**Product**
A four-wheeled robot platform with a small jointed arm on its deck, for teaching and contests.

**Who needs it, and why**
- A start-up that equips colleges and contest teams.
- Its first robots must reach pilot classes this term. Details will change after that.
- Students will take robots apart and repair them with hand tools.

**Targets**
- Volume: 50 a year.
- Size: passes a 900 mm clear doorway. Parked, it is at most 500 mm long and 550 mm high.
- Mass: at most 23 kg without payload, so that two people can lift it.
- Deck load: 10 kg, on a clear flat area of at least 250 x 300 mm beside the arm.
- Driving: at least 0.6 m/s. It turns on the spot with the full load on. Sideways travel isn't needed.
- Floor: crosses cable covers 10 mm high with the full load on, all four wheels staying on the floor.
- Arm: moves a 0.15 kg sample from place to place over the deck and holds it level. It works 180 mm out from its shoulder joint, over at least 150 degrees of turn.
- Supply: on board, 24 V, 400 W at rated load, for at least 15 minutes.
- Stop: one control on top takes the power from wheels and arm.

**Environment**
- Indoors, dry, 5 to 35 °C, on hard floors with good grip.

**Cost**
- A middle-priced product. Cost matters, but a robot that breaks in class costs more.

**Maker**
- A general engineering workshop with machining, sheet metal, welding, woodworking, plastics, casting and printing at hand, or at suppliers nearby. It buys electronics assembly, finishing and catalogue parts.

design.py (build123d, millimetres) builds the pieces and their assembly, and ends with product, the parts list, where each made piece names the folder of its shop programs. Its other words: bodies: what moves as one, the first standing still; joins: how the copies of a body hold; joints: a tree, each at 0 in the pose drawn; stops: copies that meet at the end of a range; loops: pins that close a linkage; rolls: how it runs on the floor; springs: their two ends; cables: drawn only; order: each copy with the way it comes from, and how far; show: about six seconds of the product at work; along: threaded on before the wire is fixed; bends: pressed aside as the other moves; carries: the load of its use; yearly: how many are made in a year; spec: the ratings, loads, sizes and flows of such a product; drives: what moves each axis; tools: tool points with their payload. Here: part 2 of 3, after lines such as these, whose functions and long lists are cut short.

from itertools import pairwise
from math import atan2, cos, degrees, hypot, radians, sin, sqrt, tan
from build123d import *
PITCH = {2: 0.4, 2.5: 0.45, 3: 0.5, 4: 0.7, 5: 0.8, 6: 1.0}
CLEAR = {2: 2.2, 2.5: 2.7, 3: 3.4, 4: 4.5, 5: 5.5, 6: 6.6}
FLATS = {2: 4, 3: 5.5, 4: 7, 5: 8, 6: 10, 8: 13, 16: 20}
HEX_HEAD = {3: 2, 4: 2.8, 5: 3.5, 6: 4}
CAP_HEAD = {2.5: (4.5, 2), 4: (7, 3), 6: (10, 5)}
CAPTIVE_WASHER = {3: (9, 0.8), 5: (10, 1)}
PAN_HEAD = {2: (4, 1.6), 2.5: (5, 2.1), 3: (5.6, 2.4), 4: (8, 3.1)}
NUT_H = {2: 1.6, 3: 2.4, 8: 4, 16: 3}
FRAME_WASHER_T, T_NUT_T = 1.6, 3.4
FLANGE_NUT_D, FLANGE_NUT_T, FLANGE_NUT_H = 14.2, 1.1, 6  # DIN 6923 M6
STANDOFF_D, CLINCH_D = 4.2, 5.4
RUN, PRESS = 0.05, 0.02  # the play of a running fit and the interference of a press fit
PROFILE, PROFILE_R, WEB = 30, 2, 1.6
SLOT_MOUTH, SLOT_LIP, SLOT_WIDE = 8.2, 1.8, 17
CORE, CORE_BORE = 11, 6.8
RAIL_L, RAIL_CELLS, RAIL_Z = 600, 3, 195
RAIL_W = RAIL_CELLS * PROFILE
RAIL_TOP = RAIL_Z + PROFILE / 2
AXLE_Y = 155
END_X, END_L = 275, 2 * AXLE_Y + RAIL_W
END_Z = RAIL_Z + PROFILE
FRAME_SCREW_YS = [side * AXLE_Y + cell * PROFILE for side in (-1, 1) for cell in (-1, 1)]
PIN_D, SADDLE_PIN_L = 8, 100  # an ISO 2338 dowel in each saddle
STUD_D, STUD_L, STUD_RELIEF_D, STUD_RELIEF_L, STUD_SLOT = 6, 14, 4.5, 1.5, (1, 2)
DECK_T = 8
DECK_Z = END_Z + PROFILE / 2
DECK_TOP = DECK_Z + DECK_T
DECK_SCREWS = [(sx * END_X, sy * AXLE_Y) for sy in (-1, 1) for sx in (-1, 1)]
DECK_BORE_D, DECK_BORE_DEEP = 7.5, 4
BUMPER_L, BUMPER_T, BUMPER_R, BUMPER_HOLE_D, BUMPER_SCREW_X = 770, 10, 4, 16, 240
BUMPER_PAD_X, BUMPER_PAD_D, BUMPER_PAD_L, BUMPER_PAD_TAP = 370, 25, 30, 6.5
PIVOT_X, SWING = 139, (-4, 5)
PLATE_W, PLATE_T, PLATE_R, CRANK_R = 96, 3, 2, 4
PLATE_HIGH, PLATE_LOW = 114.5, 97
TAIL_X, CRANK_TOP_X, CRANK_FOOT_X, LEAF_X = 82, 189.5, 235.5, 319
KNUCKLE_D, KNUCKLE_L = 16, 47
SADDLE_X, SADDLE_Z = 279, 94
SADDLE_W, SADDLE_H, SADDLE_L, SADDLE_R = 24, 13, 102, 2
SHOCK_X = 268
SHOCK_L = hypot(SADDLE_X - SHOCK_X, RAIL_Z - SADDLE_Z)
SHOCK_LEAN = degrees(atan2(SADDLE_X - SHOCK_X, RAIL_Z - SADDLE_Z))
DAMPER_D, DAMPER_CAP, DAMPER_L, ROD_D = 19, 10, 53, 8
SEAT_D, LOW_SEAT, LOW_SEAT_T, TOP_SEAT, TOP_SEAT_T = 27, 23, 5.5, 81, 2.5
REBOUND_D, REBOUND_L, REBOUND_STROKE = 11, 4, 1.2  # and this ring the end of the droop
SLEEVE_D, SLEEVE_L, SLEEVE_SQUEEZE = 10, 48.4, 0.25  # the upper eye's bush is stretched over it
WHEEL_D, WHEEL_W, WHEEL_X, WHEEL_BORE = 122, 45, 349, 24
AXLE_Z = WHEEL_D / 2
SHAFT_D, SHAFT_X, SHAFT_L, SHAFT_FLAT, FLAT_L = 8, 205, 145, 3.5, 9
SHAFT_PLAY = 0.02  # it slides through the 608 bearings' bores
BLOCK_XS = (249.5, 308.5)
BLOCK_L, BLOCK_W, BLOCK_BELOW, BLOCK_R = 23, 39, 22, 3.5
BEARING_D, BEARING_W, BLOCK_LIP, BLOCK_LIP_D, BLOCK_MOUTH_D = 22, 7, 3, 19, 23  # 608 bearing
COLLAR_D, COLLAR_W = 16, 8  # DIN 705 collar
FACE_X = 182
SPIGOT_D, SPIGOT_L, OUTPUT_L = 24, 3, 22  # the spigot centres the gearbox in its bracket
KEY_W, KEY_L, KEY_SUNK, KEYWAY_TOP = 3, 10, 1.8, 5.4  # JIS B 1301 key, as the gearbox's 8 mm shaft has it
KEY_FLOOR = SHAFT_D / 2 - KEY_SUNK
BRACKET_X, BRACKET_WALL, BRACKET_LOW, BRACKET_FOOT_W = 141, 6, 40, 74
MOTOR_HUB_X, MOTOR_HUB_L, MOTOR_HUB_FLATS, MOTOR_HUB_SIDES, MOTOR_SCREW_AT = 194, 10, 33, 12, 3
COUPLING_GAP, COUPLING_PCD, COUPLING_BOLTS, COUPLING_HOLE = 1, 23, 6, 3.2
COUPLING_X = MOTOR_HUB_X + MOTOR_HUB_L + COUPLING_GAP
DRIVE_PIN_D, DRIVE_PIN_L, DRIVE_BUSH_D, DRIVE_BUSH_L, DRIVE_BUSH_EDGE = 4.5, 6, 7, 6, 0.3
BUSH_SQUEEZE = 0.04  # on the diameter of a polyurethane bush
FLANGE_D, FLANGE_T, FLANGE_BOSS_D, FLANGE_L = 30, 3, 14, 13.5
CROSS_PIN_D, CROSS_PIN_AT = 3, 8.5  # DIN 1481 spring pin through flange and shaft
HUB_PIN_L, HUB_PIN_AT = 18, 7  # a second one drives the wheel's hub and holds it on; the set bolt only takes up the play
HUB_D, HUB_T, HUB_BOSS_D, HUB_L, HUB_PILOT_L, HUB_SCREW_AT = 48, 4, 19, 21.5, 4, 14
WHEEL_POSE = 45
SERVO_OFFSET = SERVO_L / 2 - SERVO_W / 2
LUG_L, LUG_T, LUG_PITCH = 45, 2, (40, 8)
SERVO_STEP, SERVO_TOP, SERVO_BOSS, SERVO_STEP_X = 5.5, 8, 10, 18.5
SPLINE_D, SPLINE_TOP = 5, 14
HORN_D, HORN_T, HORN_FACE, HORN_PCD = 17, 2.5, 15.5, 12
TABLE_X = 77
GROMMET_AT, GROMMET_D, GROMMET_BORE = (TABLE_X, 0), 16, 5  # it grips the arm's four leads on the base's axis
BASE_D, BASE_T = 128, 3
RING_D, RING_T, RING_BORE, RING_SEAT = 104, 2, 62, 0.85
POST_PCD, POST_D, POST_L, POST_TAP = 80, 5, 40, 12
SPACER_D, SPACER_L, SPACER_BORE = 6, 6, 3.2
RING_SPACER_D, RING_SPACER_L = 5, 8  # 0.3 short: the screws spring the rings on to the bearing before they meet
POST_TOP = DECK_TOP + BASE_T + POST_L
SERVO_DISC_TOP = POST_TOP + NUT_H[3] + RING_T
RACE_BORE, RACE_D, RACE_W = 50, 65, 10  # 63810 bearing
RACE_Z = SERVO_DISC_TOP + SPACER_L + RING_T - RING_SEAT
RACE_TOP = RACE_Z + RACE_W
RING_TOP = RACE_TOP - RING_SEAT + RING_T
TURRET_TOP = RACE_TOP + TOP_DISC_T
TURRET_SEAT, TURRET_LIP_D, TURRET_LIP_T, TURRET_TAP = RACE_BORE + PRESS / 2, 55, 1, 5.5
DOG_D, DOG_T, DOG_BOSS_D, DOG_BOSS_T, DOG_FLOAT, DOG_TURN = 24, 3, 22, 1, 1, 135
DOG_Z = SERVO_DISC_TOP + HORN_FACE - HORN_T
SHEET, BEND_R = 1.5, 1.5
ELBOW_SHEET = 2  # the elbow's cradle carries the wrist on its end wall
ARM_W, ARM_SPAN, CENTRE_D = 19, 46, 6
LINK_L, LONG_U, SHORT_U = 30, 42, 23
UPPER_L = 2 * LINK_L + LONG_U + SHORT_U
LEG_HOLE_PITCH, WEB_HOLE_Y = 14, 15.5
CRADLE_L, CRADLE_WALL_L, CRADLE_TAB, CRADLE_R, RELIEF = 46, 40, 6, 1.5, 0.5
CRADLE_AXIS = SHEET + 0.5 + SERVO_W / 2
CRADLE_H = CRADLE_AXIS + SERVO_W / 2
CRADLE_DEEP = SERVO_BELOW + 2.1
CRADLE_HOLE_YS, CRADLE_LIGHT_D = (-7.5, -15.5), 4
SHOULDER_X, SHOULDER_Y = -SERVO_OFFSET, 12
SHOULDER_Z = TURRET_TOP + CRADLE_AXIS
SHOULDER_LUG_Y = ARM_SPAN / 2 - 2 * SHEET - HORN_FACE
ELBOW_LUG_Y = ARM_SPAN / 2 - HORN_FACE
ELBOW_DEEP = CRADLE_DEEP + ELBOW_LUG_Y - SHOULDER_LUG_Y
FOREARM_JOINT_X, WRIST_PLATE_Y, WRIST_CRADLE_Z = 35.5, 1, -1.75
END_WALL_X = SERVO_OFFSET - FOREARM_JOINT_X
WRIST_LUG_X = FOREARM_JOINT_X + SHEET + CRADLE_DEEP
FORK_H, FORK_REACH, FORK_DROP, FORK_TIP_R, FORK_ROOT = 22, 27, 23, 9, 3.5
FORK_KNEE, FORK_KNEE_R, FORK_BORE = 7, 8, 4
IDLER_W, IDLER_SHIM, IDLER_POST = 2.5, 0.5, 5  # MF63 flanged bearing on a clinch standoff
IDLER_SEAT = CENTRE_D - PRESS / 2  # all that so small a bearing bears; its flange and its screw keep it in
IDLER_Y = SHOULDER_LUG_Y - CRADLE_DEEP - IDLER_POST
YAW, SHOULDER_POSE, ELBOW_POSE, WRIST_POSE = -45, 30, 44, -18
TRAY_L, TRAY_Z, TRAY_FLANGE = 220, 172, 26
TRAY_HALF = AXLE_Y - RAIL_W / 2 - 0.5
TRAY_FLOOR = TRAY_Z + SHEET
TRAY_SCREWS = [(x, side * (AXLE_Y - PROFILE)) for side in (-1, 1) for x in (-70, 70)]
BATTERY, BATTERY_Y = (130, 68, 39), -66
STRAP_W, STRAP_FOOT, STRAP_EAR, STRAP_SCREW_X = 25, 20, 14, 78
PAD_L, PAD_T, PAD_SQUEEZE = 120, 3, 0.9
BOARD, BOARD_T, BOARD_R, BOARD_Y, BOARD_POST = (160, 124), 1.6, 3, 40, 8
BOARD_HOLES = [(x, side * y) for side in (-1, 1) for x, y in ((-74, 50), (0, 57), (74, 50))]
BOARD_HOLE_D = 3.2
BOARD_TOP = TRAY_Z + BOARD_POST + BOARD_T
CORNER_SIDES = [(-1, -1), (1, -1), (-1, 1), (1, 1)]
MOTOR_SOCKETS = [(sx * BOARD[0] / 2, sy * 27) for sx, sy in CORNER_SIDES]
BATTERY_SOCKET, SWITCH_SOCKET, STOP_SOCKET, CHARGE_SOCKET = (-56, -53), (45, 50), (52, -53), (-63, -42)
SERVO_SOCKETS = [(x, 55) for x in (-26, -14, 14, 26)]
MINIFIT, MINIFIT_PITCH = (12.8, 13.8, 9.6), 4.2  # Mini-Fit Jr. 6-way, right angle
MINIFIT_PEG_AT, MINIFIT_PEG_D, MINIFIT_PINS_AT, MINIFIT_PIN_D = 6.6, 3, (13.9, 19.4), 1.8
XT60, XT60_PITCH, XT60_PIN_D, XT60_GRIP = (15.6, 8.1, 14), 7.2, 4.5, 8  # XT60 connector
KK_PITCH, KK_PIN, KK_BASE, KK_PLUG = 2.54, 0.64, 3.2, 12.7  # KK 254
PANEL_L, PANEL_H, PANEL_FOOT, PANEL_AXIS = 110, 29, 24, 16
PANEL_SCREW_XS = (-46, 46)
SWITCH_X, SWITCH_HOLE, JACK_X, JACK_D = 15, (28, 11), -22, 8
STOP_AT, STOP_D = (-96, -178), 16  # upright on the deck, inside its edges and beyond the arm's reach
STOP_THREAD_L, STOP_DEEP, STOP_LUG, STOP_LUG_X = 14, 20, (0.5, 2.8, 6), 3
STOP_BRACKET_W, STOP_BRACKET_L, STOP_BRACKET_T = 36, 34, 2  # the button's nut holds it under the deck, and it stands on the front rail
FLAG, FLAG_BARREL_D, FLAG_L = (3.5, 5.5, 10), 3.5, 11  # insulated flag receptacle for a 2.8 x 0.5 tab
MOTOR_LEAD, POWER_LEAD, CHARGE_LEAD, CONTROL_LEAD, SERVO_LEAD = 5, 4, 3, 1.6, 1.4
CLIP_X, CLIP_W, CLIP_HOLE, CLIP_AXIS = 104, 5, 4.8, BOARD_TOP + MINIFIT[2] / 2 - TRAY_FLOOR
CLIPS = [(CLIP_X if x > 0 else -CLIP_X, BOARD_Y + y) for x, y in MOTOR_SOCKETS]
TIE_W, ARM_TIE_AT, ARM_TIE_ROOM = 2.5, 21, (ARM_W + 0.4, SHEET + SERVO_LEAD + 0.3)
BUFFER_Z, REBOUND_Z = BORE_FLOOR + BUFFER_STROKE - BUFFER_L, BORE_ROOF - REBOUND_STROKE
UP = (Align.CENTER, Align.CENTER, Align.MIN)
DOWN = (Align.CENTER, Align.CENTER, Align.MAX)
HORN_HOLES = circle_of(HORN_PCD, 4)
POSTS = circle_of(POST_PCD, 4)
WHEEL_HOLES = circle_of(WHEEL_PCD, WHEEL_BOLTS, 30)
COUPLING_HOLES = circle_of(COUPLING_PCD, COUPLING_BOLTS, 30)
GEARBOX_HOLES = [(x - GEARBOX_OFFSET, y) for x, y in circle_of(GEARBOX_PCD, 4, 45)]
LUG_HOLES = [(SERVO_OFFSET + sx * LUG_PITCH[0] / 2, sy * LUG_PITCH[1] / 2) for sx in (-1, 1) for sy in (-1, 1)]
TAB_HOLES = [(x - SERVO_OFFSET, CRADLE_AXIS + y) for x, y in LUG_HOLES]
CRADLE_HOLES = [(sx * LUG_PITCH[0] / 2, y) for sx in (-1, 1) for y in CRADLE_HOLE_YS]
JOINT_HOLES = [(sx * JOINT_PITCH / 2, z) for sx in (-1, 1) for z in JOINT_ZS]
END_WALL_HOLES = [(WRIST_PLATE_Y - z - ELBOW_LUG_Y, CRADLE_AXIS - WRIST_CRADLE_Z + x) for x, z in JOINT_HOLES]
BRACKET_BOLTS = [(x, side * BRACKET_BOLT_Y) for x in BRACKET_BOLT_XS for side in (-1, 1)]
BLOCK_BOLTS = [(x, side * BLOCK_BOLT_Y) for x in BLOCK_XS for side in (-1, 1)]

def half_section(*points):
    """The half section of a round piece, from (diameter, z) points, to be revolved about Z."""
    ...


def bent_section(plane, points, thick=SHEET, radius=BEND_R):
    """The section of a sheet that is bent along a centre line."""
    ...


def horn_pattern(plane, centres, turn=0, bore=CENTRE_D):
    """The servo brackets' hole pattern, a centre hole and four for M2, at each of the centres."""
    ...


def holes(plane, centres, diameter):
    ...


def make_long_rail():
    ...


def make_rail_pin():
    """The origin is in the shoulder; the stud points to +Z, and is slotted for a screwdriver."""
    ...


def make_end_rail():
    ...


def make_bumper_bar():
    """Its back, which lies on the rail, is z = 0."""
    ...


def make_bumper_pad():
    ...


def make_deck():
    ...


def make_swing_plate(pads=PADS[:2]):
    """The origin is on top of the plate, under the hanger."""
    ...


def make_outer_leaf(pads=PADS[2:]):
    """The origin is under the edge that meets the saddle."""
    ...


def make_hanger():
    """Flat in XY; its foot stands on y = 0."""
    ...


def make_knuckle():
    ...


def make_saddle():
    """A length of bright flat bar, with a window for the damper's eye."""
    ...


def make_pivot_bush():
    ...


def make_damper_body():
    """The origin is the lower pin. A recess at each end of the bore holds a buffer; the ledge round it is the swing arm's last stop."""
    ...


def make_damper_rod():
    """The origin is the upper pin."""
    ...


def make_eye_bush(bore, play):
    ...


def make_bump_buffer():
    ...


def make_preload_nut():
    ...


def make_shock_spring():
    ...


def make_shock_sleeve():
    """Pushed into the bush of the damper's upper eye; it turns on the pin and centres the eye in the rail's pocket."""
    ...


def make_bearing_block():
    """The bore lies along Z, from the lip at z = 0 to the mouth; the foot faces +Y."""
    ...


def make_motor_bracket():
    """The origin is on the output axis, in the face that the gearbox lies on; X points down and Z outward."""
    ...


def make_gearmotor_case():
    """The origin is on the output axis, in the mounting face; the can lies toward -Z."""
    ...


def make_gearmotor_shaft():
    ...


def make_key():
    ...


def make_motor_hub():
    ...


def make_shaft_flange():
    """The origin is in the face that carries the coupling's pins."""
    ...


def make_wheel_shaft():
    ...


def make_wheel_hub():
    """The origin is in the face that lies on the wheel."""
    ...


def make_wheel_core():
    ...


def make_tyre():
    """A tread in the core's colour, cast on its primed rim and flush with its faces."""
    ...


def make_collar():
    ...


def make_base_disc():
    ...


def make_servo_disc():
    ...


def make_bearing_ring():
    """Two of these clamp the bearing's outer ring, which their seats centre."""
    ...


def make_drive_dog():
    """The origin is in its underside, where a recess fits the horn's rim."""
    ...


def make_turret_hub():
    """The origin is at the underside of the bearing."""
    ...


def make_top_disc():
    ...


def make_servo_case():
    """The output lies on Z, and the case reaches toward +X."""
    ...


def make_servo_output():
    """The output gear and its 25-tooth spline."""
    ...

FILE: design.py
def make_servo_horn():
    under = HORN_FACE - HORN_T
    with BuildPart() as horn:
        revolve(half_section((SPLINE_D, SERVO_BOSS + 0.5), (8, SERVO_BOSS + 0.5), (8, under), (HORN_D, under), (HORN_D, HORN_FACE),
                             (CLEAR[2.5], HORN_FACE), (CLEAR[2.5], SPLINE_TOP), (SPLINE_D, SPLINE_TOP)), Axis.Z)
        with Locations(*HORN_HOLES):
            Hole(2 / 2)
    return horn.part


def cradle_floor(deep, t):
    """Where a cradle's floor is flat, between the bends of its back wall and of its tabs; each bend's radius is t."""
    return -deep + t + RELIEF, -2 * t - RELIEF


def make_cradle(deep, t):
    """The servo lies on its side over the floor, its lugs on the two tabs at y = 0; the back wall carries the idler."""
    mid, (back, front) = SHEET - t / 2, cradle_floor(deep, t)
    with BuildPart() as cradle:
        with BuildSketch(Plane.XY.offset(SHEET)):
            with Locations((0, back)):
                Rectangle(CRADLE_L, front - back, align=(Align.CENTER, Align.MIN))
        extrude(amount=-t)
        extrude(bent_section(Plane.YZ, [(back, mid), (-deep - t / 2, mid), (-deep - t / 2, CRADLE_H)], t, t), CRADLE_WALL_L / 2, both=True)
        for side in (-1, 1):
            plane = Plane.YZ.offset(side * (CRADLE_L - CRADLE_TAB) / 2)
            extrude(bent_section(plane, [(front, mid), (-t / 2, mid), (-t / 2, CRADLE_H)], t, t), CRADLE_TAB / 2, both=True)
        fillet(cradle.edges().filter_by(Axis.Y).group_by(Axis.Z)[-1], CRADLE_R)
        with Locations(*[(side * SERVO_OFFSET, front - t - CRADLE_LIGHT_D / 2) for side in (-1, 1)], (0, CRADLE_HOLE_YS[1])):
            Hole(CRADLE_LIGHT_D / 2)
        extrude(holes(Plane.XZ, TAB_HOLES, CLEAR[2]), t, mode=Mode.SUBTRACT)
        extrude(holes(Plane.XZ.offset(deep), [(side * SERVO_OFFSET, CRADLE_AXIS) for side in (-1, 1)], STANDOFF_D), t, mode=Mode.SUBTRACT)
    return cradle.part


def make_servo_cradle():
    """The shoulder's is screwed on by its floor, the wrist's by its back wall."""
    with BuildPart() as cradle:
        add(make_cradle(CRADLE_DEEP, SHEET))
        with Locations(*CRADLE_HOLES):
            Hole(CLEAR[2.5] / 2)
        extrude(holes(Plane.XZ.offset(CRADLE_DEEP), JOINT_HOLES, CLEAR[2]), SHEET, mode=Mode.SUBTRACT)
    return cradle.part


def make_elbow_cradle():
    """A deeper and thicker cradle, with an end wall at -X that takes the wrist's cradle."""
    t, face = ELBOW_SHEET, END_WALL_X
    mid, (back, front) = SHEET - t / 2, cradle_floor(ELBOW_DEEP, t)
    with BuildPart() as cradle:
        add(make_cradle(ELBOW_DEEP, t))
        line = [(-CRADLE_L / 2, mid), (face + t / 2, mid), (face + t / 2, CRADLE_H + 1)]
        extrude(bent_section(Plane.XZ.offset(-front), line, t, t), front - back)
        fillet(cradle.edges().filter_by(Axis.X).group_by(Axis.Z)[-1], CRADLE_R)
        extrude(holes(Plane.YZ.offset(face), END_WALL_HOLES, CLEAR[2]), t, mode=Mode.SUBTRACT)
    return cradle.part


def make_link():
    with BuildPart() as link:
        with BuildSketch():
            SlotCenterToCenter(LINK_L, ARM_W)
        extrude(amount=SHEET / 2, both=True)
        extrude(horn_pattern(Plane.XY, [(-LINK_L / 2, 0), (LINK_L / 2, 0)], bore=IDLER_SEAT), SHEET, both=True, mode=Mode.SUBTRACT)
    return link.part


def u_section(leg):
    """A U across Y that stands on its web."""
    y, z = (ARM_SPAN - SHEET) / 2, SHEET / 2
    return bent_section(Plane.YZ, [(-y, leg), (-y, z), (y, z), (y, leg)])


def make_u_bracket(leg):
    extra = [(0, leg - LEG_HOLE_PITCH * i) for i in range(1, int(leg / LEG_HOLE_PITCH - 0.5) + 1)]
    with BuildPart() as bracket:
        extrude(u_section(leg + ARM_W), ARM_W / 2, both=True)
        with BuildSketch(Plane.XZ):
            Rectangle(ARM_W, leg, align=(Align.CENTER, Align.MIN))
            with Locations((0, leg)):
                Circle(ARM_W / 2)
        extrude(amount=ARM_SPAN, both=True, mode=Mode.INTERSECT)
        extrude(horn_pattern(Plane.XZ, [(0, leg)]), ARM_SPAN, both=True, mode=Mode.SUBTRACT)
        extrude(holes(Plane.XZ, extra, CLEAR[2]), ARM_SPAN, both=True, mode=Mode.SUBTRACT)
        extrude(horn_pattern(Plane.XY, [(0, 0)]), SHEET, mode=Mode.SUBTRACT)
        extrude(holes(Plane.XY, [(0, -WEB_HOLE_Y), (0, WEB_HOLE_Y)], CLEAR[2]), SHEET, mode=Mode.SUBTRACT)
    return bracket.part


def make_long_u():
    return make_u_bracket(LONG_U)


def make_short_u():
    return make_u_bracket(SHORT_U)


def make_fork():
    """An oblique U: it stands on its web, and its legs lean toward +X."""
    tip, root = Vector(FORK_DROP, FORK_REACH), Vector(0, FORK_ROOT)
    along = (tip - root).normalized()
    with BuildPart() as fork:
        extrude(u_section(FORK_REACH + 2 * FORK_TIP_R), FORK_DROP + 2 * FORK_TIP_R, both=True)
        with BuildSketch(Plane.XZ) as leg:
            with BuildLine():
                lower, upper = root + Vector(FORK_H / 2, 0), Vector(-FORK_H / 2, FORK_KNEE)
                ends = [tangent_point(lower, tip, FORK_TIP_R, -1), tangent_point(upper, tip, FORK_TIP_R, 1)]
                Polyline(ends[1], upper, (-FORK_H / 2, 0), (FORK_H / 2, 0), lower, ends[0])
                ThreePointArc(ends[0], tip + along * FORK_TIP_R, ends[1])
            make_face()
            fillet(leg.vertices().sort_by_distance(upper)[0], FORK_KNEE_R)
        extrude(amount=ARM_SPAN, both=True, mode=Mode.INTERSECT)
        extrude(horn_pattern(Plane.XZ, [tip], degrees(atan2(along.Y, along.X)), FORK_BORE), ARM_SPAN, both=True, mode=Mode.SUBTRACT)
        extrude(holes(Plane.XZ, [tip - along * LEG_HOLE_PITCH], CLEAR[2]), ARM_SPAN, both=True, mode=Mode.SUBTRACT)
        extrude(horn_pattern(Plane.XY, [(0, 0)]), SHEET, mode=Mode.SUBTRACT)
        extrude(holes(Plane.XY, [(0, -WEB_HOLE_Y), (0, WEB_HOLE_Y)], CLEAR[2]), SHEET, mode=Mode.SUBTRACT)
    return fork.part


def tangent_point(start, centre, radius, side):
    """Where a line from start touches a circle, on its left (1) or right (-1)."""
    ray = centre - start
    length = sqrt(ray.length ** 2 - radius ** 2)
    return start + ray.normalized().rotate(Axis.Z, side * degrees(atan2(radius, length))) * length


# ================================================================ electrics
def make_tray():
    """Hangs by its flanges between the long rails; the origin is under its floor."""
    y, low, high = TRAY_HALF - SHEET / 2, SHEET / 2, RAIL_TOP - TRAY_Z + SHEET / 2
    half = [(y, low), (y, high), (y + TRAY_FLANGE, high)]
    with BuildPart() as tray:
        extrude(bent_section(Plane.YZ, [*[(-a, b) for a, b in half[::-1]], *half]), TRAY_L / 2, both=True)
        ends = tray.edges().filter_by(Axis.Z).group_by(Axis.Y)
        fillet(ends[0] + ends[-1], 4)
        with Locations(*TRAY_SCREWS):
            Hole(CLEAR[5] / 2)
        with Locations(*[(x, BOARD_Y + y) for x, y in BOARD_HOLES]):
            Hole(STANDOFF_D / 2)
        with Locations(*[(side * STRAP_SCREW_X, BATTERY_Y) for side in (-1, 1)]):
            Hole(CLINCH_D / 2)
        with Locations(*CLIPS):
            Hole(CLIP_HOLE / 2)
    return tray.part


def make_battery_strap():
    """It presses the pack down through a foam pad, and two ears keep it from sliding."""
    x, low, high = BATTERY[0] / 2 + 0.5 + SHEET / 2, SHEET / 2, BATTERY[2] + PAD_T - PAD_SQUEEZE + SHEET / 2
    half = [(x, high), (x, low), (x + STRAP_FOOT, low)]
    y = BATTERY[1] / 2 + 0.5 + SHEET / 2
    with BuildPart() as strap:
        extrude(bent_section(Plane.XZ, [*[(-a, b) for a, b in half[::-1]], *half]), STRAP_W / 2, both=True)
        ends = strap.edges().filter_by(Axis.Z).group_by(Axis.X)
        fillet(ends[0] + ends[-1], 4)
        extrude(bent_section(Plane.YZ, [(-y, high - STRAP_EAR), (-y, high), (y, high), (y, high - STRAP_EAR)]), STRAP_W / 2, both=True)
        with Locations(*[(side * STRAP_SCREW_X, 0) for side in (-1, 1)]):
            Hole(CLEAR[4] / 2)
    return strap.part


def make_battery_pad():
    with BuildPart() as pad:
        with BuildSketch():
            RectangleRounded(PAD_L, STRAP_W - 1, 3)
        extrude(amount=PAD_T)
    return pad.part


def make_switch_panel():
    """Its foot lies on the rear rail, and its outer face is y = 0."""
    mid = SHEET / 2
    with BuildPart() as panel:
        extrude(bent_section(Plane.YZ, [(-PANEL_FOOT, mid), (-mid, mid), (-mid, PANEL_H)]), PANEL_L / 2, both=True)
        fillet(panel.edges().filter_by(Axis.Y).group_by(Axis.Z)[-1] + panel.edges().filter_by(Axis.Z).group_by(Axis.Y)[0], 4)
        with Locations(*[(x, -PROFILE / 2) for x in PANEL_SCREW_XS]):
            Hole(CLEAR[5] / 2)
        with BuildSketch(Plane.XZ):
            with Locations((JACK_X, PANEL_AXIS)):
                Circle(JACK_D / 2 + 0.1)
            with Locations((SWITCH_X, PANEL_AXIS)):
                Rectangle(*SWITCH_HOLE)
        extrude(amount=SHEET, mode=Mode.SUBTRACT)
    return panel.part


def make_controller_board():
    with BuildPart() as board:
        with BuildSketch():
            RectangleRounded(*BOARD, BOARD_R)
        extrude(amount=BOARD_T)
        with Locations(*BOARD_HOLES):
            Hole(BOARD_HOLE_D / 2)
        with Locations(BATTERY_SOCKET):
            with GridLocations(XT60_PITCH, 0, 2, 1):
                Hole(XT60_PIN_D / 2)
        with Locations(*[Location((x, y), 0 if x > 0 else 180) for x, y in MOTOR_SOCKETS]):
            with Locations((-MINIFIT_PEG_AT, -MINIFIT_PITCH), (-MINIFIT_PEG_AT, MINIFIT_PITCH)):
                Hole(MINIFIT_PEG_D / 2)
            with Locations(*[(-back, i * MINIFIT_PITCH) for back in MINIFIT_PINS_AT for i in (-1, 0, 1)]):
                Hole(MINIFIT_PIN_D / 2)
    return board.part


def make_battery():
    with BuildPart() as battery:
        Box(*BATTERY, align=UP)
        fillet(battery.edges(), 3)
    return battery.part


def make_motor_socket():
    """Its mouth is at x = 0 and faces +X; the catch for the plug's latch is on top."""
    deep, wide, high = MINIFIT
    with BuildPart() as socket:
        Box(deep, wide, high, align=(Align.MAX, Align.CENTER, Align.MIN))
        with Locations((0, 0, high / 2)):
            Box(9, wide - 1.6, high - 1.6, align=(Align.MAX, Align.CENTER, Align.CENTER), mode=Mode.SUBTRACT)
        with BuildSketch(Plane.XZ):
            Polygon((-4, high), (-1, high), (-4, high + 0.8), align=None)
        extrude(amount=1.7, both=True)
    return socket.part


def make_motor_plug():
    _, wide, high = MINIFIT
    with BuildPart() as plug:
        Box(10, wide, high, align=(Align.MIN, Align.CENTER, Align.MIN))
        with Locations((0, 0, high / 2)):
            Box(8.8, wide - 1.7, high - 1.7, align=(Align.MAX, Align.CENTER, Align.CENTER))
        with BuildSketch(Plane.XZ):
            Polygon((6, high), (8, high), (8, high + 2), (-7, high + 2), (-7, high + 1.2), (-5.5, high + 0.2), (-4.1, high + 0.2),
                    (-4.1, high + 1), (6, high + 1), align=None)
        extrude(amount=2, both=True)
    return plug.part


def xt60_section(inset):
    """The keyed outline of an XT60 connector."""
    with BuildSketch() as section:
        Rectangle(XT60[0] - 2 * inset, XT60[1] - 2 * inset)
        chamfer(section.vertices().group_by(Axis.X)[0], 2.5 - inset / 2)
    return section.sketch


def make_power_socket():
    with BuildPart() as socket:
        extrude(xt60_section(0), XT60[2])
        extrude(Plane.XY.offset(XT60[2]) * xt60_section(0.8), -7.5, mode=Mode.SUBTRACT)
    return socket.part


def make_power_plug():
    with BuildPart() as plug:
        extrude(xt60_section(0), XT60_GRIP)
        extrude(xt60_section(0.8 - PRESS / 2), -7.3)
    return plug.part


def make_kk_socket(ways):
    """A header with its polarising wall."""
    with BuildPart() as socket:
        Box(ways * KK_PITCH, 5.8, KK_BASE, align=UP)
        with Locations((0, -2.4, 0)):
            Box((ways - 1) * KK_PITCH, 1, 11.7, align=UP)
        with GridLocations(KK_PITCH, 0, ways, 1):
            Box(KK_PIN, KK_PIN, 10.7, align=UP)
    return socket.part


def make_kk_plug(ways):
    with BuildPart() as plug:
        with Locations((0, 0.5, 0)):
            Box(ways * KK_PITCH + 0.5, 4.8, KK_PLUG, align=UP)
        with GridLocations(KK_PITCH, 0, ways, 1):
            Box(KK_PIN - PRESS, KK_PIN - PRESS, 8, align=UP, mode=Mode.SUBTRACT)
    return plug.part


def make_stop_button():
    """The deck's face is z = 0. The contact block goes through the same 16 mm hole."""
    with BuildPart() as button:
        revolve(half_section((0, -STOP_DEEP), (15, -STOP_DEEP), (15, -STOP_THREAD_L), (STOP_D, -STOP_THREAD_L), (STOP_D, 0), (19, 0), (19, 3), (13, 3),
                             (13, 10), (24, 10), (24, 17), (18, 20), (0, 20)), Axis.Z)
        with Locations(*[(side * STOP_LUG_X, 0, -STOP_DEEP) for side in (-1, 1)]):
            Box(*STOP_LUG, align=DOWN)
    return button.part


def make_stop_bracket():
    """A U that takes a blow on the button straight down into the rail. The deck lies on z = 0."""
    t = STOP_BRACKET_T
    half = [((STOP_BRACKET_W - t) / 2, -t / 2), ((STOP_BRACKET_W - t) / 2, RAIL_TOP - DECK_Z)]
    with BuildPart() as bracket:
        extrude(bent_section(Plane.XZ, [*[(-a, b) for a, b in half[::-1]], *half], t, t), STOP_BRACKET_L / 2, both=True)
        fillet(bracket.edges().filter_by(Axis.X).group_by(Axis.Z)[0], t)
        Hole(STOP_D / 2 + 0.1)
    return bracket.part


def make_stop_terminal():
    """It is pushed up on a lug as far as z = 0, and its lead leaves toward +Y."""
    thick, wide, deep = STOP_LUG
    with BuildPart() as terminal:
        Box(*FLAG, align=DOWN)
        extrude(holes(Plane.XZ, [(0, FLAG_BARREL_D / 2 - FLAG[2])], FLAG_BARREL_D - RUN), -FLAG_L)
        Box(thick - PRESS, wide, deep + 0.5, align=DOWN, mode=Mode.SUBTRACT)
    return terminal.part


def make_main_switch():
    wide, high = SWITCH_HOLE
    with BuildPart() as switch:
        Box(wide - 0.2, high - 0.2, 18, align=DOWN)
        Box(wide + 3, high + 3, 2, align=UP)
        with BuildSketch(Plane.XZ):
            Polygon((-11, 2), (11, 2), (11, 7), (0, 3.5), (-11, 3), align=None)
        extrude(amount=4.5, both=True)
        with BuildSketch(Plane.XZ):
            for side in (-1, 1):
                Polygon((side * (wide / 2 - 0.1), -SHEET - 0.05), (side * (wide / 2 + 0.5), -SHEET - 0.05), (side * (wide / 2 - 0.1), -9), align=None)
        extrude(amount=2.5, both=True)
        with Locations((-5, 0, -18), (5, 0, -18)):
            Box(0.8, 6.3, 9, align=DOWN)
    return switch.part


def make_charge_jack():
    with BuildPart() as jack:
        revolve(half_section((0, -13), (6.5, -13), (6.5, -8), (JACK_D, -8), (JACK_D, 0), (10, 0), (10, 2), (5.6, 2), (5.6, -7), (2, -7),
                             (2, 0.5), (0, 0.5)), Axis.Z)
    return jack.part


def make_grommet():
    """It is slit, and closes round the leads as it is pushed into the deck."""
    with BuildPart() as grommet:
        revolve(half_section((GROMMET_BORE, -1.5), (GROMMET_D - 1, -1.5), (GROMMET_D + 1.6, 0), (GROMMET_D, 0), (GROMMET_D, DECK_T), (20, DECK_T),
                             (20, DECK_T + 1.5), (GROMMET_BORE + 2, DECK_T + 1.5), (GROMMET_BORE, DECK_T + 0.5)), Axis.Z)
    return grommet.part


def make_lead_clip():
    """It is pushed into the tray's floor, z = 0, and grips a motor's lead in line with its plug."""
    peg = CLIP_HOLE - 0.1
    with BuildPart() as clip:
        revolve(half_section((0, -5), (3, -5), (CLIP_HOLE + 0.8, -SHEET - 0.05), (peg, -SHEET - 0.05), (peg, 0), (9, 0), (9, 1), (CLIP_W - 1, 1),
                             (CLIP_W - 1, CLIP_AXIS - MOTOR_LEAD / 2 - 0.5), (0, CLIP_AXIS - MOTOR_LEAD / 2 - 0.5)), Axis.Z)
        with BuildSketch(Plane.YZ):
            with Locations((0, CLIP_AXIS)):
                Circle(MOTOR_LEAD / 2 + 1.2)
                Circle(MOTOR_LEAD / 2, mode=Mode.SUBTRACT)
                Rectangle(0.7 * MOTOR_LEAD, MOTOR_LEAD, align=(Align.CENTER, Align.MIN), mode=Mode.SUBTRACT)
        extrude(amount=CLIP_W / 2, both=True)
    return clip.part


def make_cable_tie(wide, deep):
    """Its loop lies about Z, and its lock toward +X."""
    with BuildPart() as tie:
        with BuildSketch():
            RectangleRounded(wide + 2, deep + 2, 1.6)
            with Locations((wide / 2, 0)):
                Rectangle(4, 4, align=(Align.MIN, Align.CENTER))
            RectangleRounded(wide, deep, 0.3, mode=Mode.SUBTRACT)
        extrude(amount=TIE_W / 2, both=True)
    return tie.part


# ================================================================ standard parts
def shank(d, length):
    return [(d, 0), (d, 0.1 * d - length), (0.8 * d, -length), (0, -length)]


def hexagon(flats, z=0):
    with BuildSketch(Plane.XY.offset(z)) as section:
        RegularPolygon(flats / 2, 6, major_radius=False)
    return section.sketch


def crowned(flats, high):
    """The half section that chamfers a hexagon's corners."""
    c = flats / 16
    return half_section((0, 0), (flats, 0), (1.16 * flats, c), (1.16 * flats, high - c), (flats, high), (0, high))


def make_hex_bolt(d, length):
    with BuildPart() as bolt:
        extrude(hexagon(FLATS[d]), HEX_HEAD[d])
        revolve(crowned(FLATS[d], HEX_HEAD[d]), Axis.Z, mode=Mode.INTERSECT)
        revolve(half_section((0, 0), *shank(d, length)), Axis.Z)
    return bolt.part


def make_cap_screw(d, length):
    head, key = CAP_HEAD[d]
    with BuildPart() as screw:
        revolve(half_section((0, d), (0.9 * head, d), (head, 0.9 * d), (head, 0), *shank(d, length)), Axis.Z)
        extrude(hexagon(key, d), -0.55 * d, mode=Mode.SUBTRACT)
    return screw.part


def make_pan_screw(d, length):
    head, high = PAN_HEAD[d]
    with BuildPart() as screw:
        revolve(half_section((0, high), (0.6 * head, high), (head, 0.45 * high), (head, 0), *shank(d, length)), Axis.Z)
        with Locations((0, 0, high)):
            for turn in (0, 90):
                Box(0.5 * head, 0.12 * head, 0.55 * high, rotation=(0, 0, turn), align=DOWN, mode=Mode.SUBTRACT)
    return screw.part


def make_button_screw(length):
    with BuildPart() as screw:
        revolve(half_section((0, 2.75), (3.8, 2.75), (8.6, 1.1), (9.5, 0.4), (9.5, 0), *shank(5, length)), Axis.Z)
        extrude(hexagon(3, 2.75), -1.6, mode=Mode.SUBTRACT)
    return screw.part


def make_washer_bolt(d, length):
    """A hexagon bolt with a captive washer, whose underside is z = 0."""
    washer, thick = CAPTIVE_WASHER[d]
    with BuildPart() as bolt:
        with Locations((0, 0, thick)):
            add(make_hex_bolt(d, length))
        Cylinder(washer / 2, thick, align=UP)
    return bolt.part


def make_post():
    with BuildPart() as post:
        Cylinder(POST_D / 2, POST_L, align=UP)
        with Locations((0, 0, 0), (0, 0, POST_L - POST_TAP)):
            Cylinder(3 / 2, POST_TAP, align=UP, mode=Mode.SUBTRACT)
    return post.part


def make_set_screw(d, length):
    with BuildPart() as screw:
        revolve(half_section((0, 0), *shank(d, length)), Axis.Z)
        extrude(hexagon(d / 2), -0.4 * d, mode=Mode.SUBTRACT)
    return screw.part


def make_nut(d):
    high = NUT_H[d]
    with BuildPart() as nut:
        extrude(hexagon(FLATS[d]), high)
        revolve(crowned(FLATS[d], high), Axis.Z, mode=Mode.INTERSECT)
        Hole(d / 2)
    return nut.part


def make_flange_nut():
    with BuildPart() as nut:
        extrude(hexagon(FLATS[STUD_D]), FLANGE_NUT_H)
        revolve(crowned(FLATS[STUD_D], FLANGE_NUT_H), Axis.Z, mode=Mode.INTERSECT)
        revolve(half_section((0, 0), (FLANGE_NUT_D, 0), (FLANGE_NUT_D, FLANGE_NUT_T), (FLATS[STUD_D] - 1, 2 * FLANGE_NUT_T), (0, 2 * FLANGE_NUT_T)), Axis.Z)
        Hole(STUD_D / 2)
    return nut.part


def make_ring(bore, outside, high):
    with BuildPart() as ring:
        Cylinder(outside / 2, high, align=UP)
        Hole(bore / 2)
    return ring.part


def make_dowel(d, length):
    with BuildPart() as pin:
        Cylinder(d / 2, length, align=UP)
        chamfer(pin.edges().filter_by(GeomType.CIRCLE), 0.8)
    return pin.part


def make_spring_pin(length):
    """As it sits in its hole; it is 0.3 larger when free."""
    with BuildPart() as pin:
        Cylinder((CROSS_PIN_D + PRESS) / 2, length)
        chamfer(pin.edges().filter_by(GeomType.CIRCLE), 0.3)
        Hole(CROSS_PIN_D / 2 - 0.6)
    return pin.part


def make_clinch_nut():
    with BuildPart() as nut:
        revolve(half_section((4, -0.9), (CLINCH_D, -0.9), (CLINCH_D, 0), (7.9, 0), (7.9, 2), (4, 2)), Axis.Z)
    return nut.part


def make_t_nut(d):
    """For slot 8: z = 0 bears under the lips, and the neck rises between them."""
    with BuildPart() as nut:
        Box(12, 16, T_NUT_T, align=DOWN)
        Box(12, SLOT_MOUTH - 0.3, 1.5, align=UP)
        Hole(d / 2)
    return nut.part


def make_outer_ring(inner, land, outside, wide):
    """A ball bearing's outer ring, with its seals set back from the faces."""
    gap = inner + 2 * RUN
    with BuildPart() as ring:
        revolve(half_section((gap, 0.4), (land, 0.4), (land, 0), (outside - 0.6, 0), (outside, 0.3), (outside, wide - 0.3),
                             (outside - 0.6, wide), (land, wide), (land, wide - 0.4), (gap, wide - 0.4)), Axis.Z)
    return ring.part


def make_idler_outer():
    """With its flange, and its shields set back from the faces."""
    w = IDLER_W
    with BuildPart() as ring:
        revolve(half_section((4.1, 0.2), (5.2, 0.2), (5.2, 0), (CENTRE_D, 0), (CENTRE_D, w - 0.6), (7.2, w - 0.6), (7.2, w), (5.2, w),
                             (5.2, w - 0.2), (4.1, w - 0.2)), Axis.Z)
    return ring.part


# ================================================================ places
def facing(origin, z_dir, x_dir):
    return Plane(origin, x_dir, z_dir).location


def at(place, x=0, y=0, z=0):
    return list((place * Pos(x, y, z)).position)


def way(place, x=0, y=0, z=1):
    return list((place * Pos(x, y, z)).position - place.position)


FLIP, OUTWARD, ALONG_Y = Rot(180, 0, 0), Rot(0, 90, 0), Rot(-90, 0, 0)
CORNERS = [Pos(0, sy * AXLE_Y, 0) * Rot(0, 0, 90 - 90 * sx) for sx, sy in CORNER_SIDES]
DRIVES = [corner * Pos(0, 0, AXLE_Z) * OUTWARD for corner in CORNERS]
AXLES = [drive * Rot(0, 0, -sx * WHEEL_POSE) for drive, (sx, _) in zip(DRIVES, CORNER_SIDES)]
PIVOTS = [corner * Pos(PIVOT_X, 0, RAIL_Z) * ALONG_Y for corner in CORNERS]
SHOCKS = [corner * Pos(SADDLE_X, 0, SADDLE_Z) * Rot(0, -SHOCK_LEAN, 0) for corner in CORNERS]
SHOCK_TOPS = [shock * Pos(0, 0, SHOCK_L) * ALONG_Y for shock in SHOCKS]
# The rails' pins are held at the rear; these places lie under the lips of the rear slot.
PIN_ENDS = [Pos(sx * x, sy * AXLE_Y + RAIL_W / 2 - SLOT_LIP, RAIL_Z) * ALONG_Y for sx, sy in CORNER_SIDES for x in (PIVOT_X, SHOCK_X)]
BUMPERS = [Pos(0, side * END_L / 2, RAIL_Z) * Rot(-90 * side, 0, 0) for side in (-1, 1)]
DRIVE_PINS = [axle * Pos(x, y, COUPLING_X) for axle in AXLES for x, y in COUPLING_HOLES]
# The lips of a shaft's two blocks face away from each other, and a collar lies against each bearing.
BLOCK_ENDS = [Pos(0, 0, BLOCK_XS[0] - BLOCK_L / 2), Pos(0, 0, BLOCK_XS[1] + BLOCK_L / 2) * FLIP]
BLOCKS = [drive * end * Rot(0, 0, 90) for drive in DRIVES for end in BLOCK_ENDS]
BEARINGS = [axle * end * Pos(0, 0, BLOCK_LIP) for axle in AXLES for end in BLOCK_ENDS]
COLLARS = [bearing * Pos(0, 0, BEARING_W) for bearing in BEARINGS]

TABLE = Pos(TABLE_X, 0, 0)
TURRET = TABLE * Rot(0, 0, YAW - 90)
UPPER = TURRET * Pos(SHOULDER_X, SHOULDER_Y, SHOULDER_Z) * Rot(0, SHOULDER_POSE, 0)
FORE = UPPER * Pos(0, 0, UPPER_L) * Rot(0, ELBOW_POSE - 90, 0)
WRIST = FORE * facing((WRIST_LUG_X, WRIST_PLATE_Y - CRADLE_AXIS, WRIST_CRADLE_Z - SERVO_OFFSET), (1, 0, 0), (0, 0, 1))
SERVOS = [TABLE * Pos(0, 0, SERVO_DISC_TOP), TURRET * Pos(SHOULDER_X, SHOULDER_Y + SHOULDER_LUG_Y, SHOULDER_Z) * ALONG_Y,
          FORE * Pos(0, ELBOW_LUG_Y, 0) * ALONG_Y, WRIST]
HORNS = [TURRET * Pos(0, 0, SERVO_DISC_TOP), UPPER * Pos(0, SHOULDER_LUG_Y, 0) * ALONG_Y,
         UPPER * Pos(0, ELBOW_LUG_Y, UPPER_L) * ALONG_Y, WRIST * Rot(0, 0, WRIST_POSE + 180)]
HORN_GRIPS = (DOG_T + DOG_BOSS_T - HORN_T, SHEET, SHEET, SHEET)
FORK = HORNS[3] * Pos(0, 0, HORN_FACE)
SHOULDER_CRADLE = TURRET * Pos(0, SHOULDER_Y + SHOULDER_LUG_Y, TURRET_TOP)
ELBOW_CRADLE = FORE * Pos(SERVO_OFFSET, ELBOW_LUG_Y, CRADLE_AXIS) * Rot(0, 180, 0)
WRIST_CRADLE = FORE * facing((WRIST_LUG_X, WRIST_PLATE_Y, WRIST_CRADLE_Z), (0, -1, 0), (0, 0, -1))
WEBS = UPPER * Pos(0, 0, LINK_L + LONG_U)
# The lower link on the horn's side lies inside its U bracket, the other three outside.
LINK_SEATS = [(ARM_SPAN / 2 - 1.5 * SHEET, LINK_L / 2), ((ARM_SPAN + SHEET) / 2, UPPER_L - LINK_L / 2),
              (-(ARM_SPAN + SHEET) / 2, LINK_L / 2), (-(ARM_SPAN + SHEET) / 2, UPPER_L - LINK_L / 2)]
LAPS = [UPPER * facing((0, y, z), (0, y, 0), (1, 0, 0)) for y, z in (
    (ARM_SPAN / 2, LINK_L), (ARM_SPAN / 2 + SHEET, UPPER_L - LINK_L), (-ARM_SPAN / 2 - SHEET, LINK_L), (-ARM_SPAN / 2 - SHEET, UPPER_L - LINK_L))]
# M2 screws and nuts in the brackets' hole patterns
JOINT_SCREWS = [face * Pos(x, y) for face in (*LAPS, WEBS * Pos(0, 0, SHEET)) for x, y in HORN_HOLES]
LUG_SCREWS = [*[servo * Pos(x, y, LUG_T) for servo in SERVOS[1:] for x, y in LUG_HOLES],
              *[WRIST_CRADLE * Pos(x, -CRADLE_DEEP, z) * ALONG_Y for x, z in JOINT_HOLES]]
LUG_GRIPS = (LUG_T + SHEET, LUG_T + ELBOW_SHEET, LUG_T + SHEET, SHEET + ELBOW_SHEET)  # shoulder, elbow, wrist, and cradle to cradle
JOINT_NUTS = [*[screw * Pos(0, 0, -2 * SHEET) * FLIP for screw in JOINT_SCREWS],
              *[screw * Pos(0, 0, -LUG_GRIPS[i // 4]) * FLIP for i, screw in enumerate(LUG_SCREWS)]]
IDLERS = [UPPER * Pos(0, IDLER_Y, z) * Rot(90, 0, 0) for z in (0, UPPER_L)]

BOARD_FACE = Pos(0, BOARD_Y, BOARD_TOP)
MOTOR_PORTS = [BOARD_FACE * Pos(x, y) * Rot(0, 0, 0 if x > 0 else 180) for x, y in MOTOR_SOCKETS]

SERVO_PORTS = [BOARD_FACE * Pos(*place) for place in SERVO_SOCKETS]
POWER_PORT, SWITCH_PORT, STOP_PORT, CHARGE_PORT = (BOARD_FACE * Pos(*place) for place in (BATTERY_SOCKET, SWITCH_SOCKET, STOP_SOCKET, CHARGE_SOCKET))
# A tie holds the forearm's two leads on the outside of the long U's idler leg.
ARM_TIE = WEBS * Pos(0, (SHEET - SERVO_LEAD - ARM_SPAN) / 2, -ARM_TIE_AT) * Rot(0, 0, 180)
PANEL = Pos(0, END_L / 2, RAIL_TOP)
SWITCH, JACK = (PANEL * Pos(x, 0, PANEL_AXIS) * ALONG_Y for x in (SWITCH_X, JACK_X))
STOP = Pos(*STOP_AT, DECK_TOP)
STOP_LUGS = [STOP * Pos(side * STOP_LUG_X, 0, -STOP_DEEP) for side in (-1, 1)]
SHEET_SCREWS = TRAY_SCREWS + [(x, AXLE_Y + PROFILE) for x in PANEL_SCREW_XS]
FRAME_SCREWS = [(side * END_X, y) for y in FRAME_SCREW_YS for side in (-1, 1)]


def placed(piece, places):
    return [place * piece for place in places]


if __name__ == "__main__":
    assembly = Compound(children=[
        *placed(make_long_rail(), [Pos(0, side * AXLE_Y, RAIL_Z) for side in (-1, 1)]),  # Long rail
        *placed(make_end_rail(), [Pos(side * END_X, 0, END_Z) * Rot(0, 0, 90) for side in (-1, 1)]),  # End rail
        *placed(make_ring(6.4, 11, FRAME_WASHER_T), [Pos(x, y, END_Z + CORE / 2) for x, y in FRAME_SCREWS]),  # Frame washer
        *placed(make_cap_screw(6, 30), [Pos(x, y, END_Z + CORE / 2 + FRAME_WASHER_T) for x, y in FRAME_SCREWS]),  # Frame screw
        *placed(make_t_nut(6), [Pos(x, y, RAIL_TOP - SLOT_LIP) for x, y in FRAME_SCREWS]),  # Frame nut
        Pos(0, 0, DECK_Z) * make_deck(),  # Deck-1
        *placed(make_cap_screw(4, 10), [Pos(x, y, DECK_TOP - DECK_BORE_DEEP) for x, y in DECK_SCREWS]),  # Deck screw
        *placed(make_t_nut(4), [Pos(x, y, DECK_Z - SLOT_LIP) * Rot(0, 0, 90) for x, y in DECK_SCREWS]),  # Deck nut
        Pos(*GROMMET_AT, DECK_Z) * make_grommet(),  # Grommet-1
        *placed(make_bumper_bar(), BUMPERS),  # Bumper bar
        *placed(make_bumper_pad(), [b * Pos(side * BUMPER_PAD_X, 0, BUMPER_T) for b in BUMPERS for side in (-1, 1)]),  # Bumper pad
        *placed(make_hex_bolt(6, 16), [b * Pos(side * BUMPER_PAD_X, 0, 0) * FLIP for b in BUMPERS for side in (-1, 1)]),  # Bumper bolt
        *placed(make_cap_screw(6, 16), [b * Pos(side * BUMPER_SCREW_X, 0, BUMPER_T) for b in BUMPERS for side in (-1, 1)]),  # Bumper screw
        *placed(make_t_nut(6), [b * Pos(side * BUMPER_SCREW_X, 0, -SLOT_LIP) for b in BUMPERS for side in (-1, 1)]),  # Bumper nut

        *placed(make_swing_plate(), [c * Pos(PIVOT_X, 0, PLATE_HIGH) for c in CORNERS]),  # Swing plate
        *placed(make_outer_leaf(), [c * Pos(SADDLE_X + SADDLE_W / 2, 0, PLATE_LOW - PLATE_T) for c in CORNERS]),  # Outer leaf
        *placed(make_hanger(), [c * Pos(PIVOT_X, 0, PLATE_HIGH) * Plane.YZ.location for c in CORNERS]),  # Hanger
        *placed(make_knuckle(), PIVOTS),  # Knuckle
        *placed(make_saddle(), [c * Pos(SADDLE_X, 0, SADDLE_Z) for c in CORNERS]),  # Saddle
        *placed(make_pivot_bush(), [p * end * Pos(0, 0, KNUCKLE_L / 2) for p in PIVOTS for end in (Pos(), FLIP)]),  # Pivot bush
        *placed(make_rail_pin(), [p * Pos(0, 0, -T_NUT_T) for p in PIN_ENDS]),  # Rail pin
        *placed(make_t_nut(STUD_D), PIN_ENDS),  # Pin nut
        *placed(make_flange_nut(), [p * Pos(0, 0, SLOT_LIP) for p in PIN_ENDS]),  # Pin lock nut
        *placed(make_dowel(PIN_D, SADDLE_PIN_L), [s * ALONG_Y * Pos(0, 0, -SADDLE_PIN_L / 2) for s in SHOCKS]),  # Saddle pin
        *placed(make_damper_body(), SHOCKS),  # Damper body
        *placed(make_damper_rod(), [s * Pos(0, 0, SHOCK_L) for s in SHOCKS]),  # Damper rod
        *placed(make_eye_bush(PIN_D, RUN), [s * ALONG_Y for s in SHOCKS]),  # Lower eye bush
        *placed(make_eye_bush(SLEEVE_D, -SLEEVE_SQUEEZE), SHOCK_TOPS),  # Upper eye bush
        *placed(make_bump_buffer(), [s * Pos(0, 0, BUFFER_Z) for s in SHOCKS]),  # Bump buffer
        *placed(make_ring(ROD_D + 4 * RUN, REBOUND_D, REBOUND_L), [s * Pos(0, 0, REBOUND_Z) for s in SHOCKS]),  # Rebound ring
        *placed(make_preload_nut(), [s * Pos(0, 0, LOW_SEAT) for s in SHOCKS]),  # Preload nut
        *placed(make_shock_spring(), [s * Pos(0, 0, LOW_SEAT) for s in SHOCKS]),  # Shock spring
        *placed(make_shock_sleeve(), SHOCK_TOPS),  # Shock sleeve

        *placed(make_motor_bracket(), [d * Pos(0, 0, FACE_X) for d in DRIVES]),  # Motor bracket
        *placed(make_gearmotor_case(), [d * Pos(0, 0, FACE_X) for d in DRIVES]),  # Gearmotor case
        *placed(make_gearmotor_shaft(), [a * Pos(0, 0, FACE_X) for a in AXLES]),  # Gearmotor shaft
        *placed(make_washer_bolt(5, 16), [d * Pos(x, y, FACE_X + BRACKET_WALL) for d in DRIVES for x, y in GEARBOX_HOLES]),  # Gearbox bolt
        *placed(make_bearing_block(), BLOCKS),  # Bearing block
        *placed(make_hex_bolt(6, 14), [c * Pos(x, y, PLATE_HIGH if x < CRANK_TOP_X else PLATE_LOW)
                                       for c in CORNERS for x, y in BRACKET_BOLTS + BLOCK_BOLTS]),  # Plate bolt
        *placed(make_outer_ring(12.5, 18.5, BEARING_D, BEARING_W), BEARINGS),  # Axle bearing outer
        *placed(make_ring(SHAFT_D, 12.5, BEARING_W), BEARINGS),  # Axle bearing inner
        *placed(make_wheel_shaft(), [a * Pos(0, 0, SHAFT_X) for a in AXLES]),  # Wheel shaft
        *placed(make_collar(), COLLARS),  # Collar
        *placed(make_set_screw(4, 4), [c * Pos((SHAFT_D - SHAFT_PLAY) / 2 + 4, 0, COLLAR_W / 2) * OUTWARD for c in COLLARS]),  # Collar screw
        *placed(make_key(), [a * Pos(KEY_FLOOR, 0, FACE_X + OUTPUT_L - KEY_L) for a in AXLES]),  # Key
        *placed(make_motor_hub(), [a * Pos(0, 0, MOTOR_HUB_X) for a in AXLES]),  # Motor hub
        *placed(make_set_screw(3, 10), [a * Pos(KEY_FLOOR + KEY_W + 10, 0, MOTOR_HUB_X + MOTOR_SCREW_AT) * OUTWARD for a in AXLES]),  # Motor hub screw
        *placed(make_ring(DRIVE_PIN_D - BUSH_SQUEEZE, DRIVE_BUSH_D + BUSH_SQUEEZE, DRIVE_BUSH_L),
                [p * Pos(0, 0, -COUPLING_GAP) * FLIP for p in DRIVE_PINS]),  # Coupling bush
        *placed(make_ring(3, DRIVE_PIN_D, DRIVE_PIN_L), [p * FLIP for p in DRIVE_PINS]),  # Coupling pin
        *placed(make_shaft_flange(), [a * Pos(0, 0, COUPLING_X) for a in AXLES]),  # Shaft flange
        *placed(make_spring_pin(FLANGE_BOSS_D), [a * Pos(0, 0, COUPLING_X + CROSS_PIN_AT) * OUTWARD for a in AXLES]),  # Cross pin
        *placed(make_hex_bolt(3, 8), [p * Pos(0, 0, FLANGE_T) for p in DRIVE_PINS]),  # Coupling bolt
        *placed(make_wheel_hub(), [a * Pos(0, 0, WHEEL_X) for a in AXLES]),  # Wheel hub
        *placed(make_spring_pin(HUB_PIN_L), [a * Pos(0, 0, WHEEL_X - HUB_PIN_AT) * OUTWARD for a in AXLES]),  # Hub pin
        *placed(make_hex_bolt(5, 8), [a * Pos(SHAFT_FLAT + 8, 0, WHEEL_X - HUB_SCREW_AT) * OUTWARD for a in AXLES]),  # Hub set bolt
        *placed(make_hex_bolt(4, 16), [a * Pos(x, y, WHEEL_X - HUB_T) * FLIP for a in AXLES for x, y in WHEEL_HOLES]),  # Wheel bolt
        *placed(make_wheel_core(), [a * Pos(0, 0, WHEEL_X) for a in AXLES]),  # Wheel core
        *placed(make_tyre(), [a * Pos(0, 0, WHEEL_X) for a in AXLES]),  # Tyre

        TABLE * Pos(0, 0, DECK_TOP) * make_base_disc(),  # Base disc-1
        TABLE * Pos(0, 0, SERVO_DISC_TOP - RING_T) * make_servo_disc(),  # Servo disc-1
        *placed(make_bearing_ring(), [TABLE * Pos(0, 0, SERVO_DISC_TOP + SPACER_L), TABLE * Pos(0, 0, RING_TOP) * FLIP]),  # Bearing ring
        *placed(make_ring(SPACER_BORE, SPACER_D, SPACER_L), [TABLE * Pos(x, y, SERVO_DISC_TOP) for x, y in POSTS]),  # Spacer
        *placed(make_ring(SPACER_BORE, RING_SPACER_D, RING_SPACER_L), [TABLE * Pos(x, y, RACE_Z + RING_SEAT) for x, y in POSTS]),  # Ring spacer
        *placed(make_pan_screw(3, 30), [TABLE * Pos(x, y, RING_TOP) for x, y in POSTS]),  # Post screw
        *placed(make_nut(3), [TABLE * Pos(x, y, POST_TOP) for x, y in POSTS]),  # Post nut
        *placed(make_post(), [TABLE * Pos(x, y, DECK_TOP + BASE_T) for x, y in POSTS]),  # Post
        *placed(make_washer_bolt(3, 20), [TABLE * Pos(x, y, DECK_Z) * FLIP for x, y in POSTS]),  # Post bolt
        TABLE * Pos(0, 0, RACE_Z) * make_outer_ring(TURRET_LIP_D, 60.5, RACE_D, RACE_W),  # Table bearing outer-1
        TABLE * Pos(0, 0, RACE_Z) * make_ring(RACE_BORE, TURRET_LIP_D, RACE_W),  # Table bearing inner-1
        TURRET * Pos(0, 0, RACE_Z) * make_turret_hub(),  # Turret hub-1
        TURRET * Pos(0, 0, DOG_Z) * Rot(0, 0, DOG_TURN) * make_drive_dog(),  # Drive dog-1
        TURRET * Pos(0, 0, RACE_TOP) * make_top_disc(),  # Top disc-1
        *placed(make_cap_screw(2.5, 10), [SHOULDER_CRADLE * Pos(x, y, SHEET) for x, y in CRADLE_HOLES]),  # Cradle screw

        *placed(make_servo_case(), SERVOS),  # Servo case
        *placed(make_servo_output(), HORNS),  # Servo output
        *placed(make_servo_horn(), HORNS),  # Servo horn
        *placed(make_pan_screw(2.5, 6), [h * Pos(0, 0, HORN_FACE) for h in HORNS]),  # Spline screw
        *placed(make_pan_screw(2, 4), [h * Pos(x, y, HORN_FACE + grip) for h, grip in zip(HORNS, HORN_GRIPS) for x, y in HORN_HOLES]),  # Horn screw
        *placed(make_pan_screw(2, 4), [SERVOS[0] * Pos(x, y, LUG_T) for x, y in LUG_HOLES]),  # Base servo screw
        *placed(make_pan_screw(2, 6), LUG_SCREWS),  # Lug screw
        *placed(make_servo_cradle(), [SHOULDER_CRADLE, WRIST_CRADLE]),  # Servo cradle
        ELBOW_CRADLE * make_elbow_cradle(),  # Elbow cradle-1
        WEBS * FLIP * make_long_u(),  # Long U bracket-1
        WEBS * make_short_u(),  # Short U bracket-1
        *placed(make_link(), [UPPER * facing((0, y, z), (0, 1, 0), (0, 0, 1)) for y, z in LINK_SEATS]),  # Link
        *placed(make_pan_screw(2, 5), JOINT_SCREWS),  # Joint screw
        *placed(make_nut(2), JOINT_NUTS),  # Joint nut
        *placed(make_ring(3, STANDOFF_D, IDLER_POST), [i * Pos(0, 0, -IDLER_POST) for i in IDLERS]),  # Idler post
        *placed(make_ring(3, 4, IDLER_W), IDLERS),  # Idler bearing inner
        *placed(make_idler_outer(), IDLERS),  # Idler bearing outer
        *placed(make_ring(3.05, 4, IDLER_SHIM), [i * Pos(0, 0, IDLER_W) for i in IDLERS]),  # Idler shim
        *placed(make_pan_screw(3, 8), [i * Pos(0, 0, IDLER_W + IDLER_SHIM) for i in IDLERS]),  # Idler screw
        FORK * make_fork(),  # Fork-1

        Pos(0, 0, TRAY_Z) * make_tray(),  # Tray-1
        PANEL * make_switch_panel(),  # Switch panel-1
        *placed(make_button_screw(8), [Pos(x, y, RAIL_TOP + SHEET) for x, y in SHEET_SCREWS]),  # Tray screw
        *placed(make_t_nut(5), [Pos(x, y, RAIL_TOP - SLOT_LIP) for x, y in SHEET_SCREWS]),  # Tray nut
        Pos(0, BATTERY_Y, TRAY_FLOOR) * make_battery(),  # Battery-1
        Pos(0, BATTERY_Y, TRAY_FLOOR) * make_battery_strap(),  # Battery strap-1
        Pos(0, BATTERY_Y, TRAY_FLOOR + BATTERY[2] - PAD_SQUEEZE) * make_battery_pad(),  # Battery pad-1
        *placed(make_clinch_nut(), [Pos(side * STRAP_SCREW_X, BATTERY_Y, TRAY_Z) * FLIP for side in (-1, 1)]),  # Strap nut
        *placed(make_pan_screw(4, 6), [Pos(side * STRAP_SCREW_X, BATTERY_Y, TRAY_FLOOR + SHEET) for side in (-1, 1)]),  # Strap screw
        *placed(make_ring(3, STANDOFF_D, BOARD_POST), [Pos(x, BOARD_Y + y, TRAY_Z) for x, y in BOARD_HOLES]),  # Board post
        BOARD_FACE * Pos(0, 0, -BOARD_T) * make_controller_board(),  # Controller board-1
        *placed(make_pan_screw(3, 6), [BOARD_FACE * Pos(x, y) for x, y in BOARD_HOLES]),  # Board screw
        *placed(make_motor_socket(), MOTOR_PORTS),  # Motor socket
        *placed(make_motor_plug(), MOTOR_PORTS),  # Motor plug
        POWER_PORT * make_power_socket(),  # Power socket-1
        POWER_PORT * Pos(0, 0, XT60[2]) * make_power_plug(),  # Power plug-1
        SWITCH_PORT * make_kk_socket(2),  # Switch socket-1
        SWITCH_PORT * Pos(0, 0, KK_BASE) * make_kk_plug(2),  # Switch plug-1
        *placed(make_kk_socket(3), SERVO_PORTS),  # Servo socket
        *placed(make_kk_plug(3), [p * Pos(0, 0, KK_BASE) for p in SERVO_PORTS]),  # Servo plug
        STOP_PORT * make_kk_socket(2),  # Stop socket-1
        STOP_PORT * Pos(0, 0, KK_BASE) * make_kk_plug(2),  # Stop plug-1
        CHARGE_PORT * make_kk_socket(4),  # Charge socket-1
        CHARGE_PORT * Pos(0, 0, KK_BASE) * make_kk_plug(4),  # Charge plug-1
        *placed(make_lead_clip(), [Pos(x, y, TRAY_FLOOR) for x, y in CLIPS]),  # Lead clip
        ARM_TIE * make_cable_tie(*ARM_TIE_ROOM),  # Arm tie-1
        STOP * make_stop_button(),  # Stop button-1
        STOP * Pos(0, 0, -DECK_T) * make_stop_bracket(),  # Stop bracket-1
        STOP * Pos(0, 0, -DECK_T - STOP_BRACKET_T) * FLIP * make_nut(STOP_D),  # Stop button nut-1
        *placed(make_stop_terminal(), STOP_LUGS),  # Stop terminal
        SWITCH * make_main_switch(),  # Main switch-1
        JACK * make_charge_jack(),  # Charge jack-1
        JACK * Pos(0, 0, -SHEET) * FLIP * make_nut(JACK_D),  # Jack nut-1
    ])


# ================================================================ product
def copies(name, group=0, each=1):
    """The names of one group of a piece's copies, which come so many to a group."""
    return [f"{name}-{group * each + i + 1}" for i in range(each)]


def made(folder, material, finish):
    return {"folder": folder, "material": material, "finish": finish}


def thread(d, start, end, male=False, pitch=None):
    return {"male": male, "d": d, "pitch": pitch or PITCH[d], "from": list(start), "to": list(end)}


def t_nut(d):
    return {"bought": f"sliding T-nut M{d} for slot 8", "material": "steel", "finish": "zinc steel", "threads": [thread(d, (0, 0, 1.5), (0, 0, -T_NUT_T))]}


def washer_bolt(d, length):
    return {"bought": f"hexagon bolt with captive washer ISO 10644, M{d} x {length}", "material": "steel", "finish": "zinc steel",
            "threads": [thread(d, (0, 0, 0), (0, 0, CAPTIVE_WASHER[d][1] - length), True)]}


def put(names, direction=None, travel=None):
    step = {"put": [names] if isinstance(names, str) else names}
    return step if direction is None else {**step, "from": list(direction), "travel": travel}
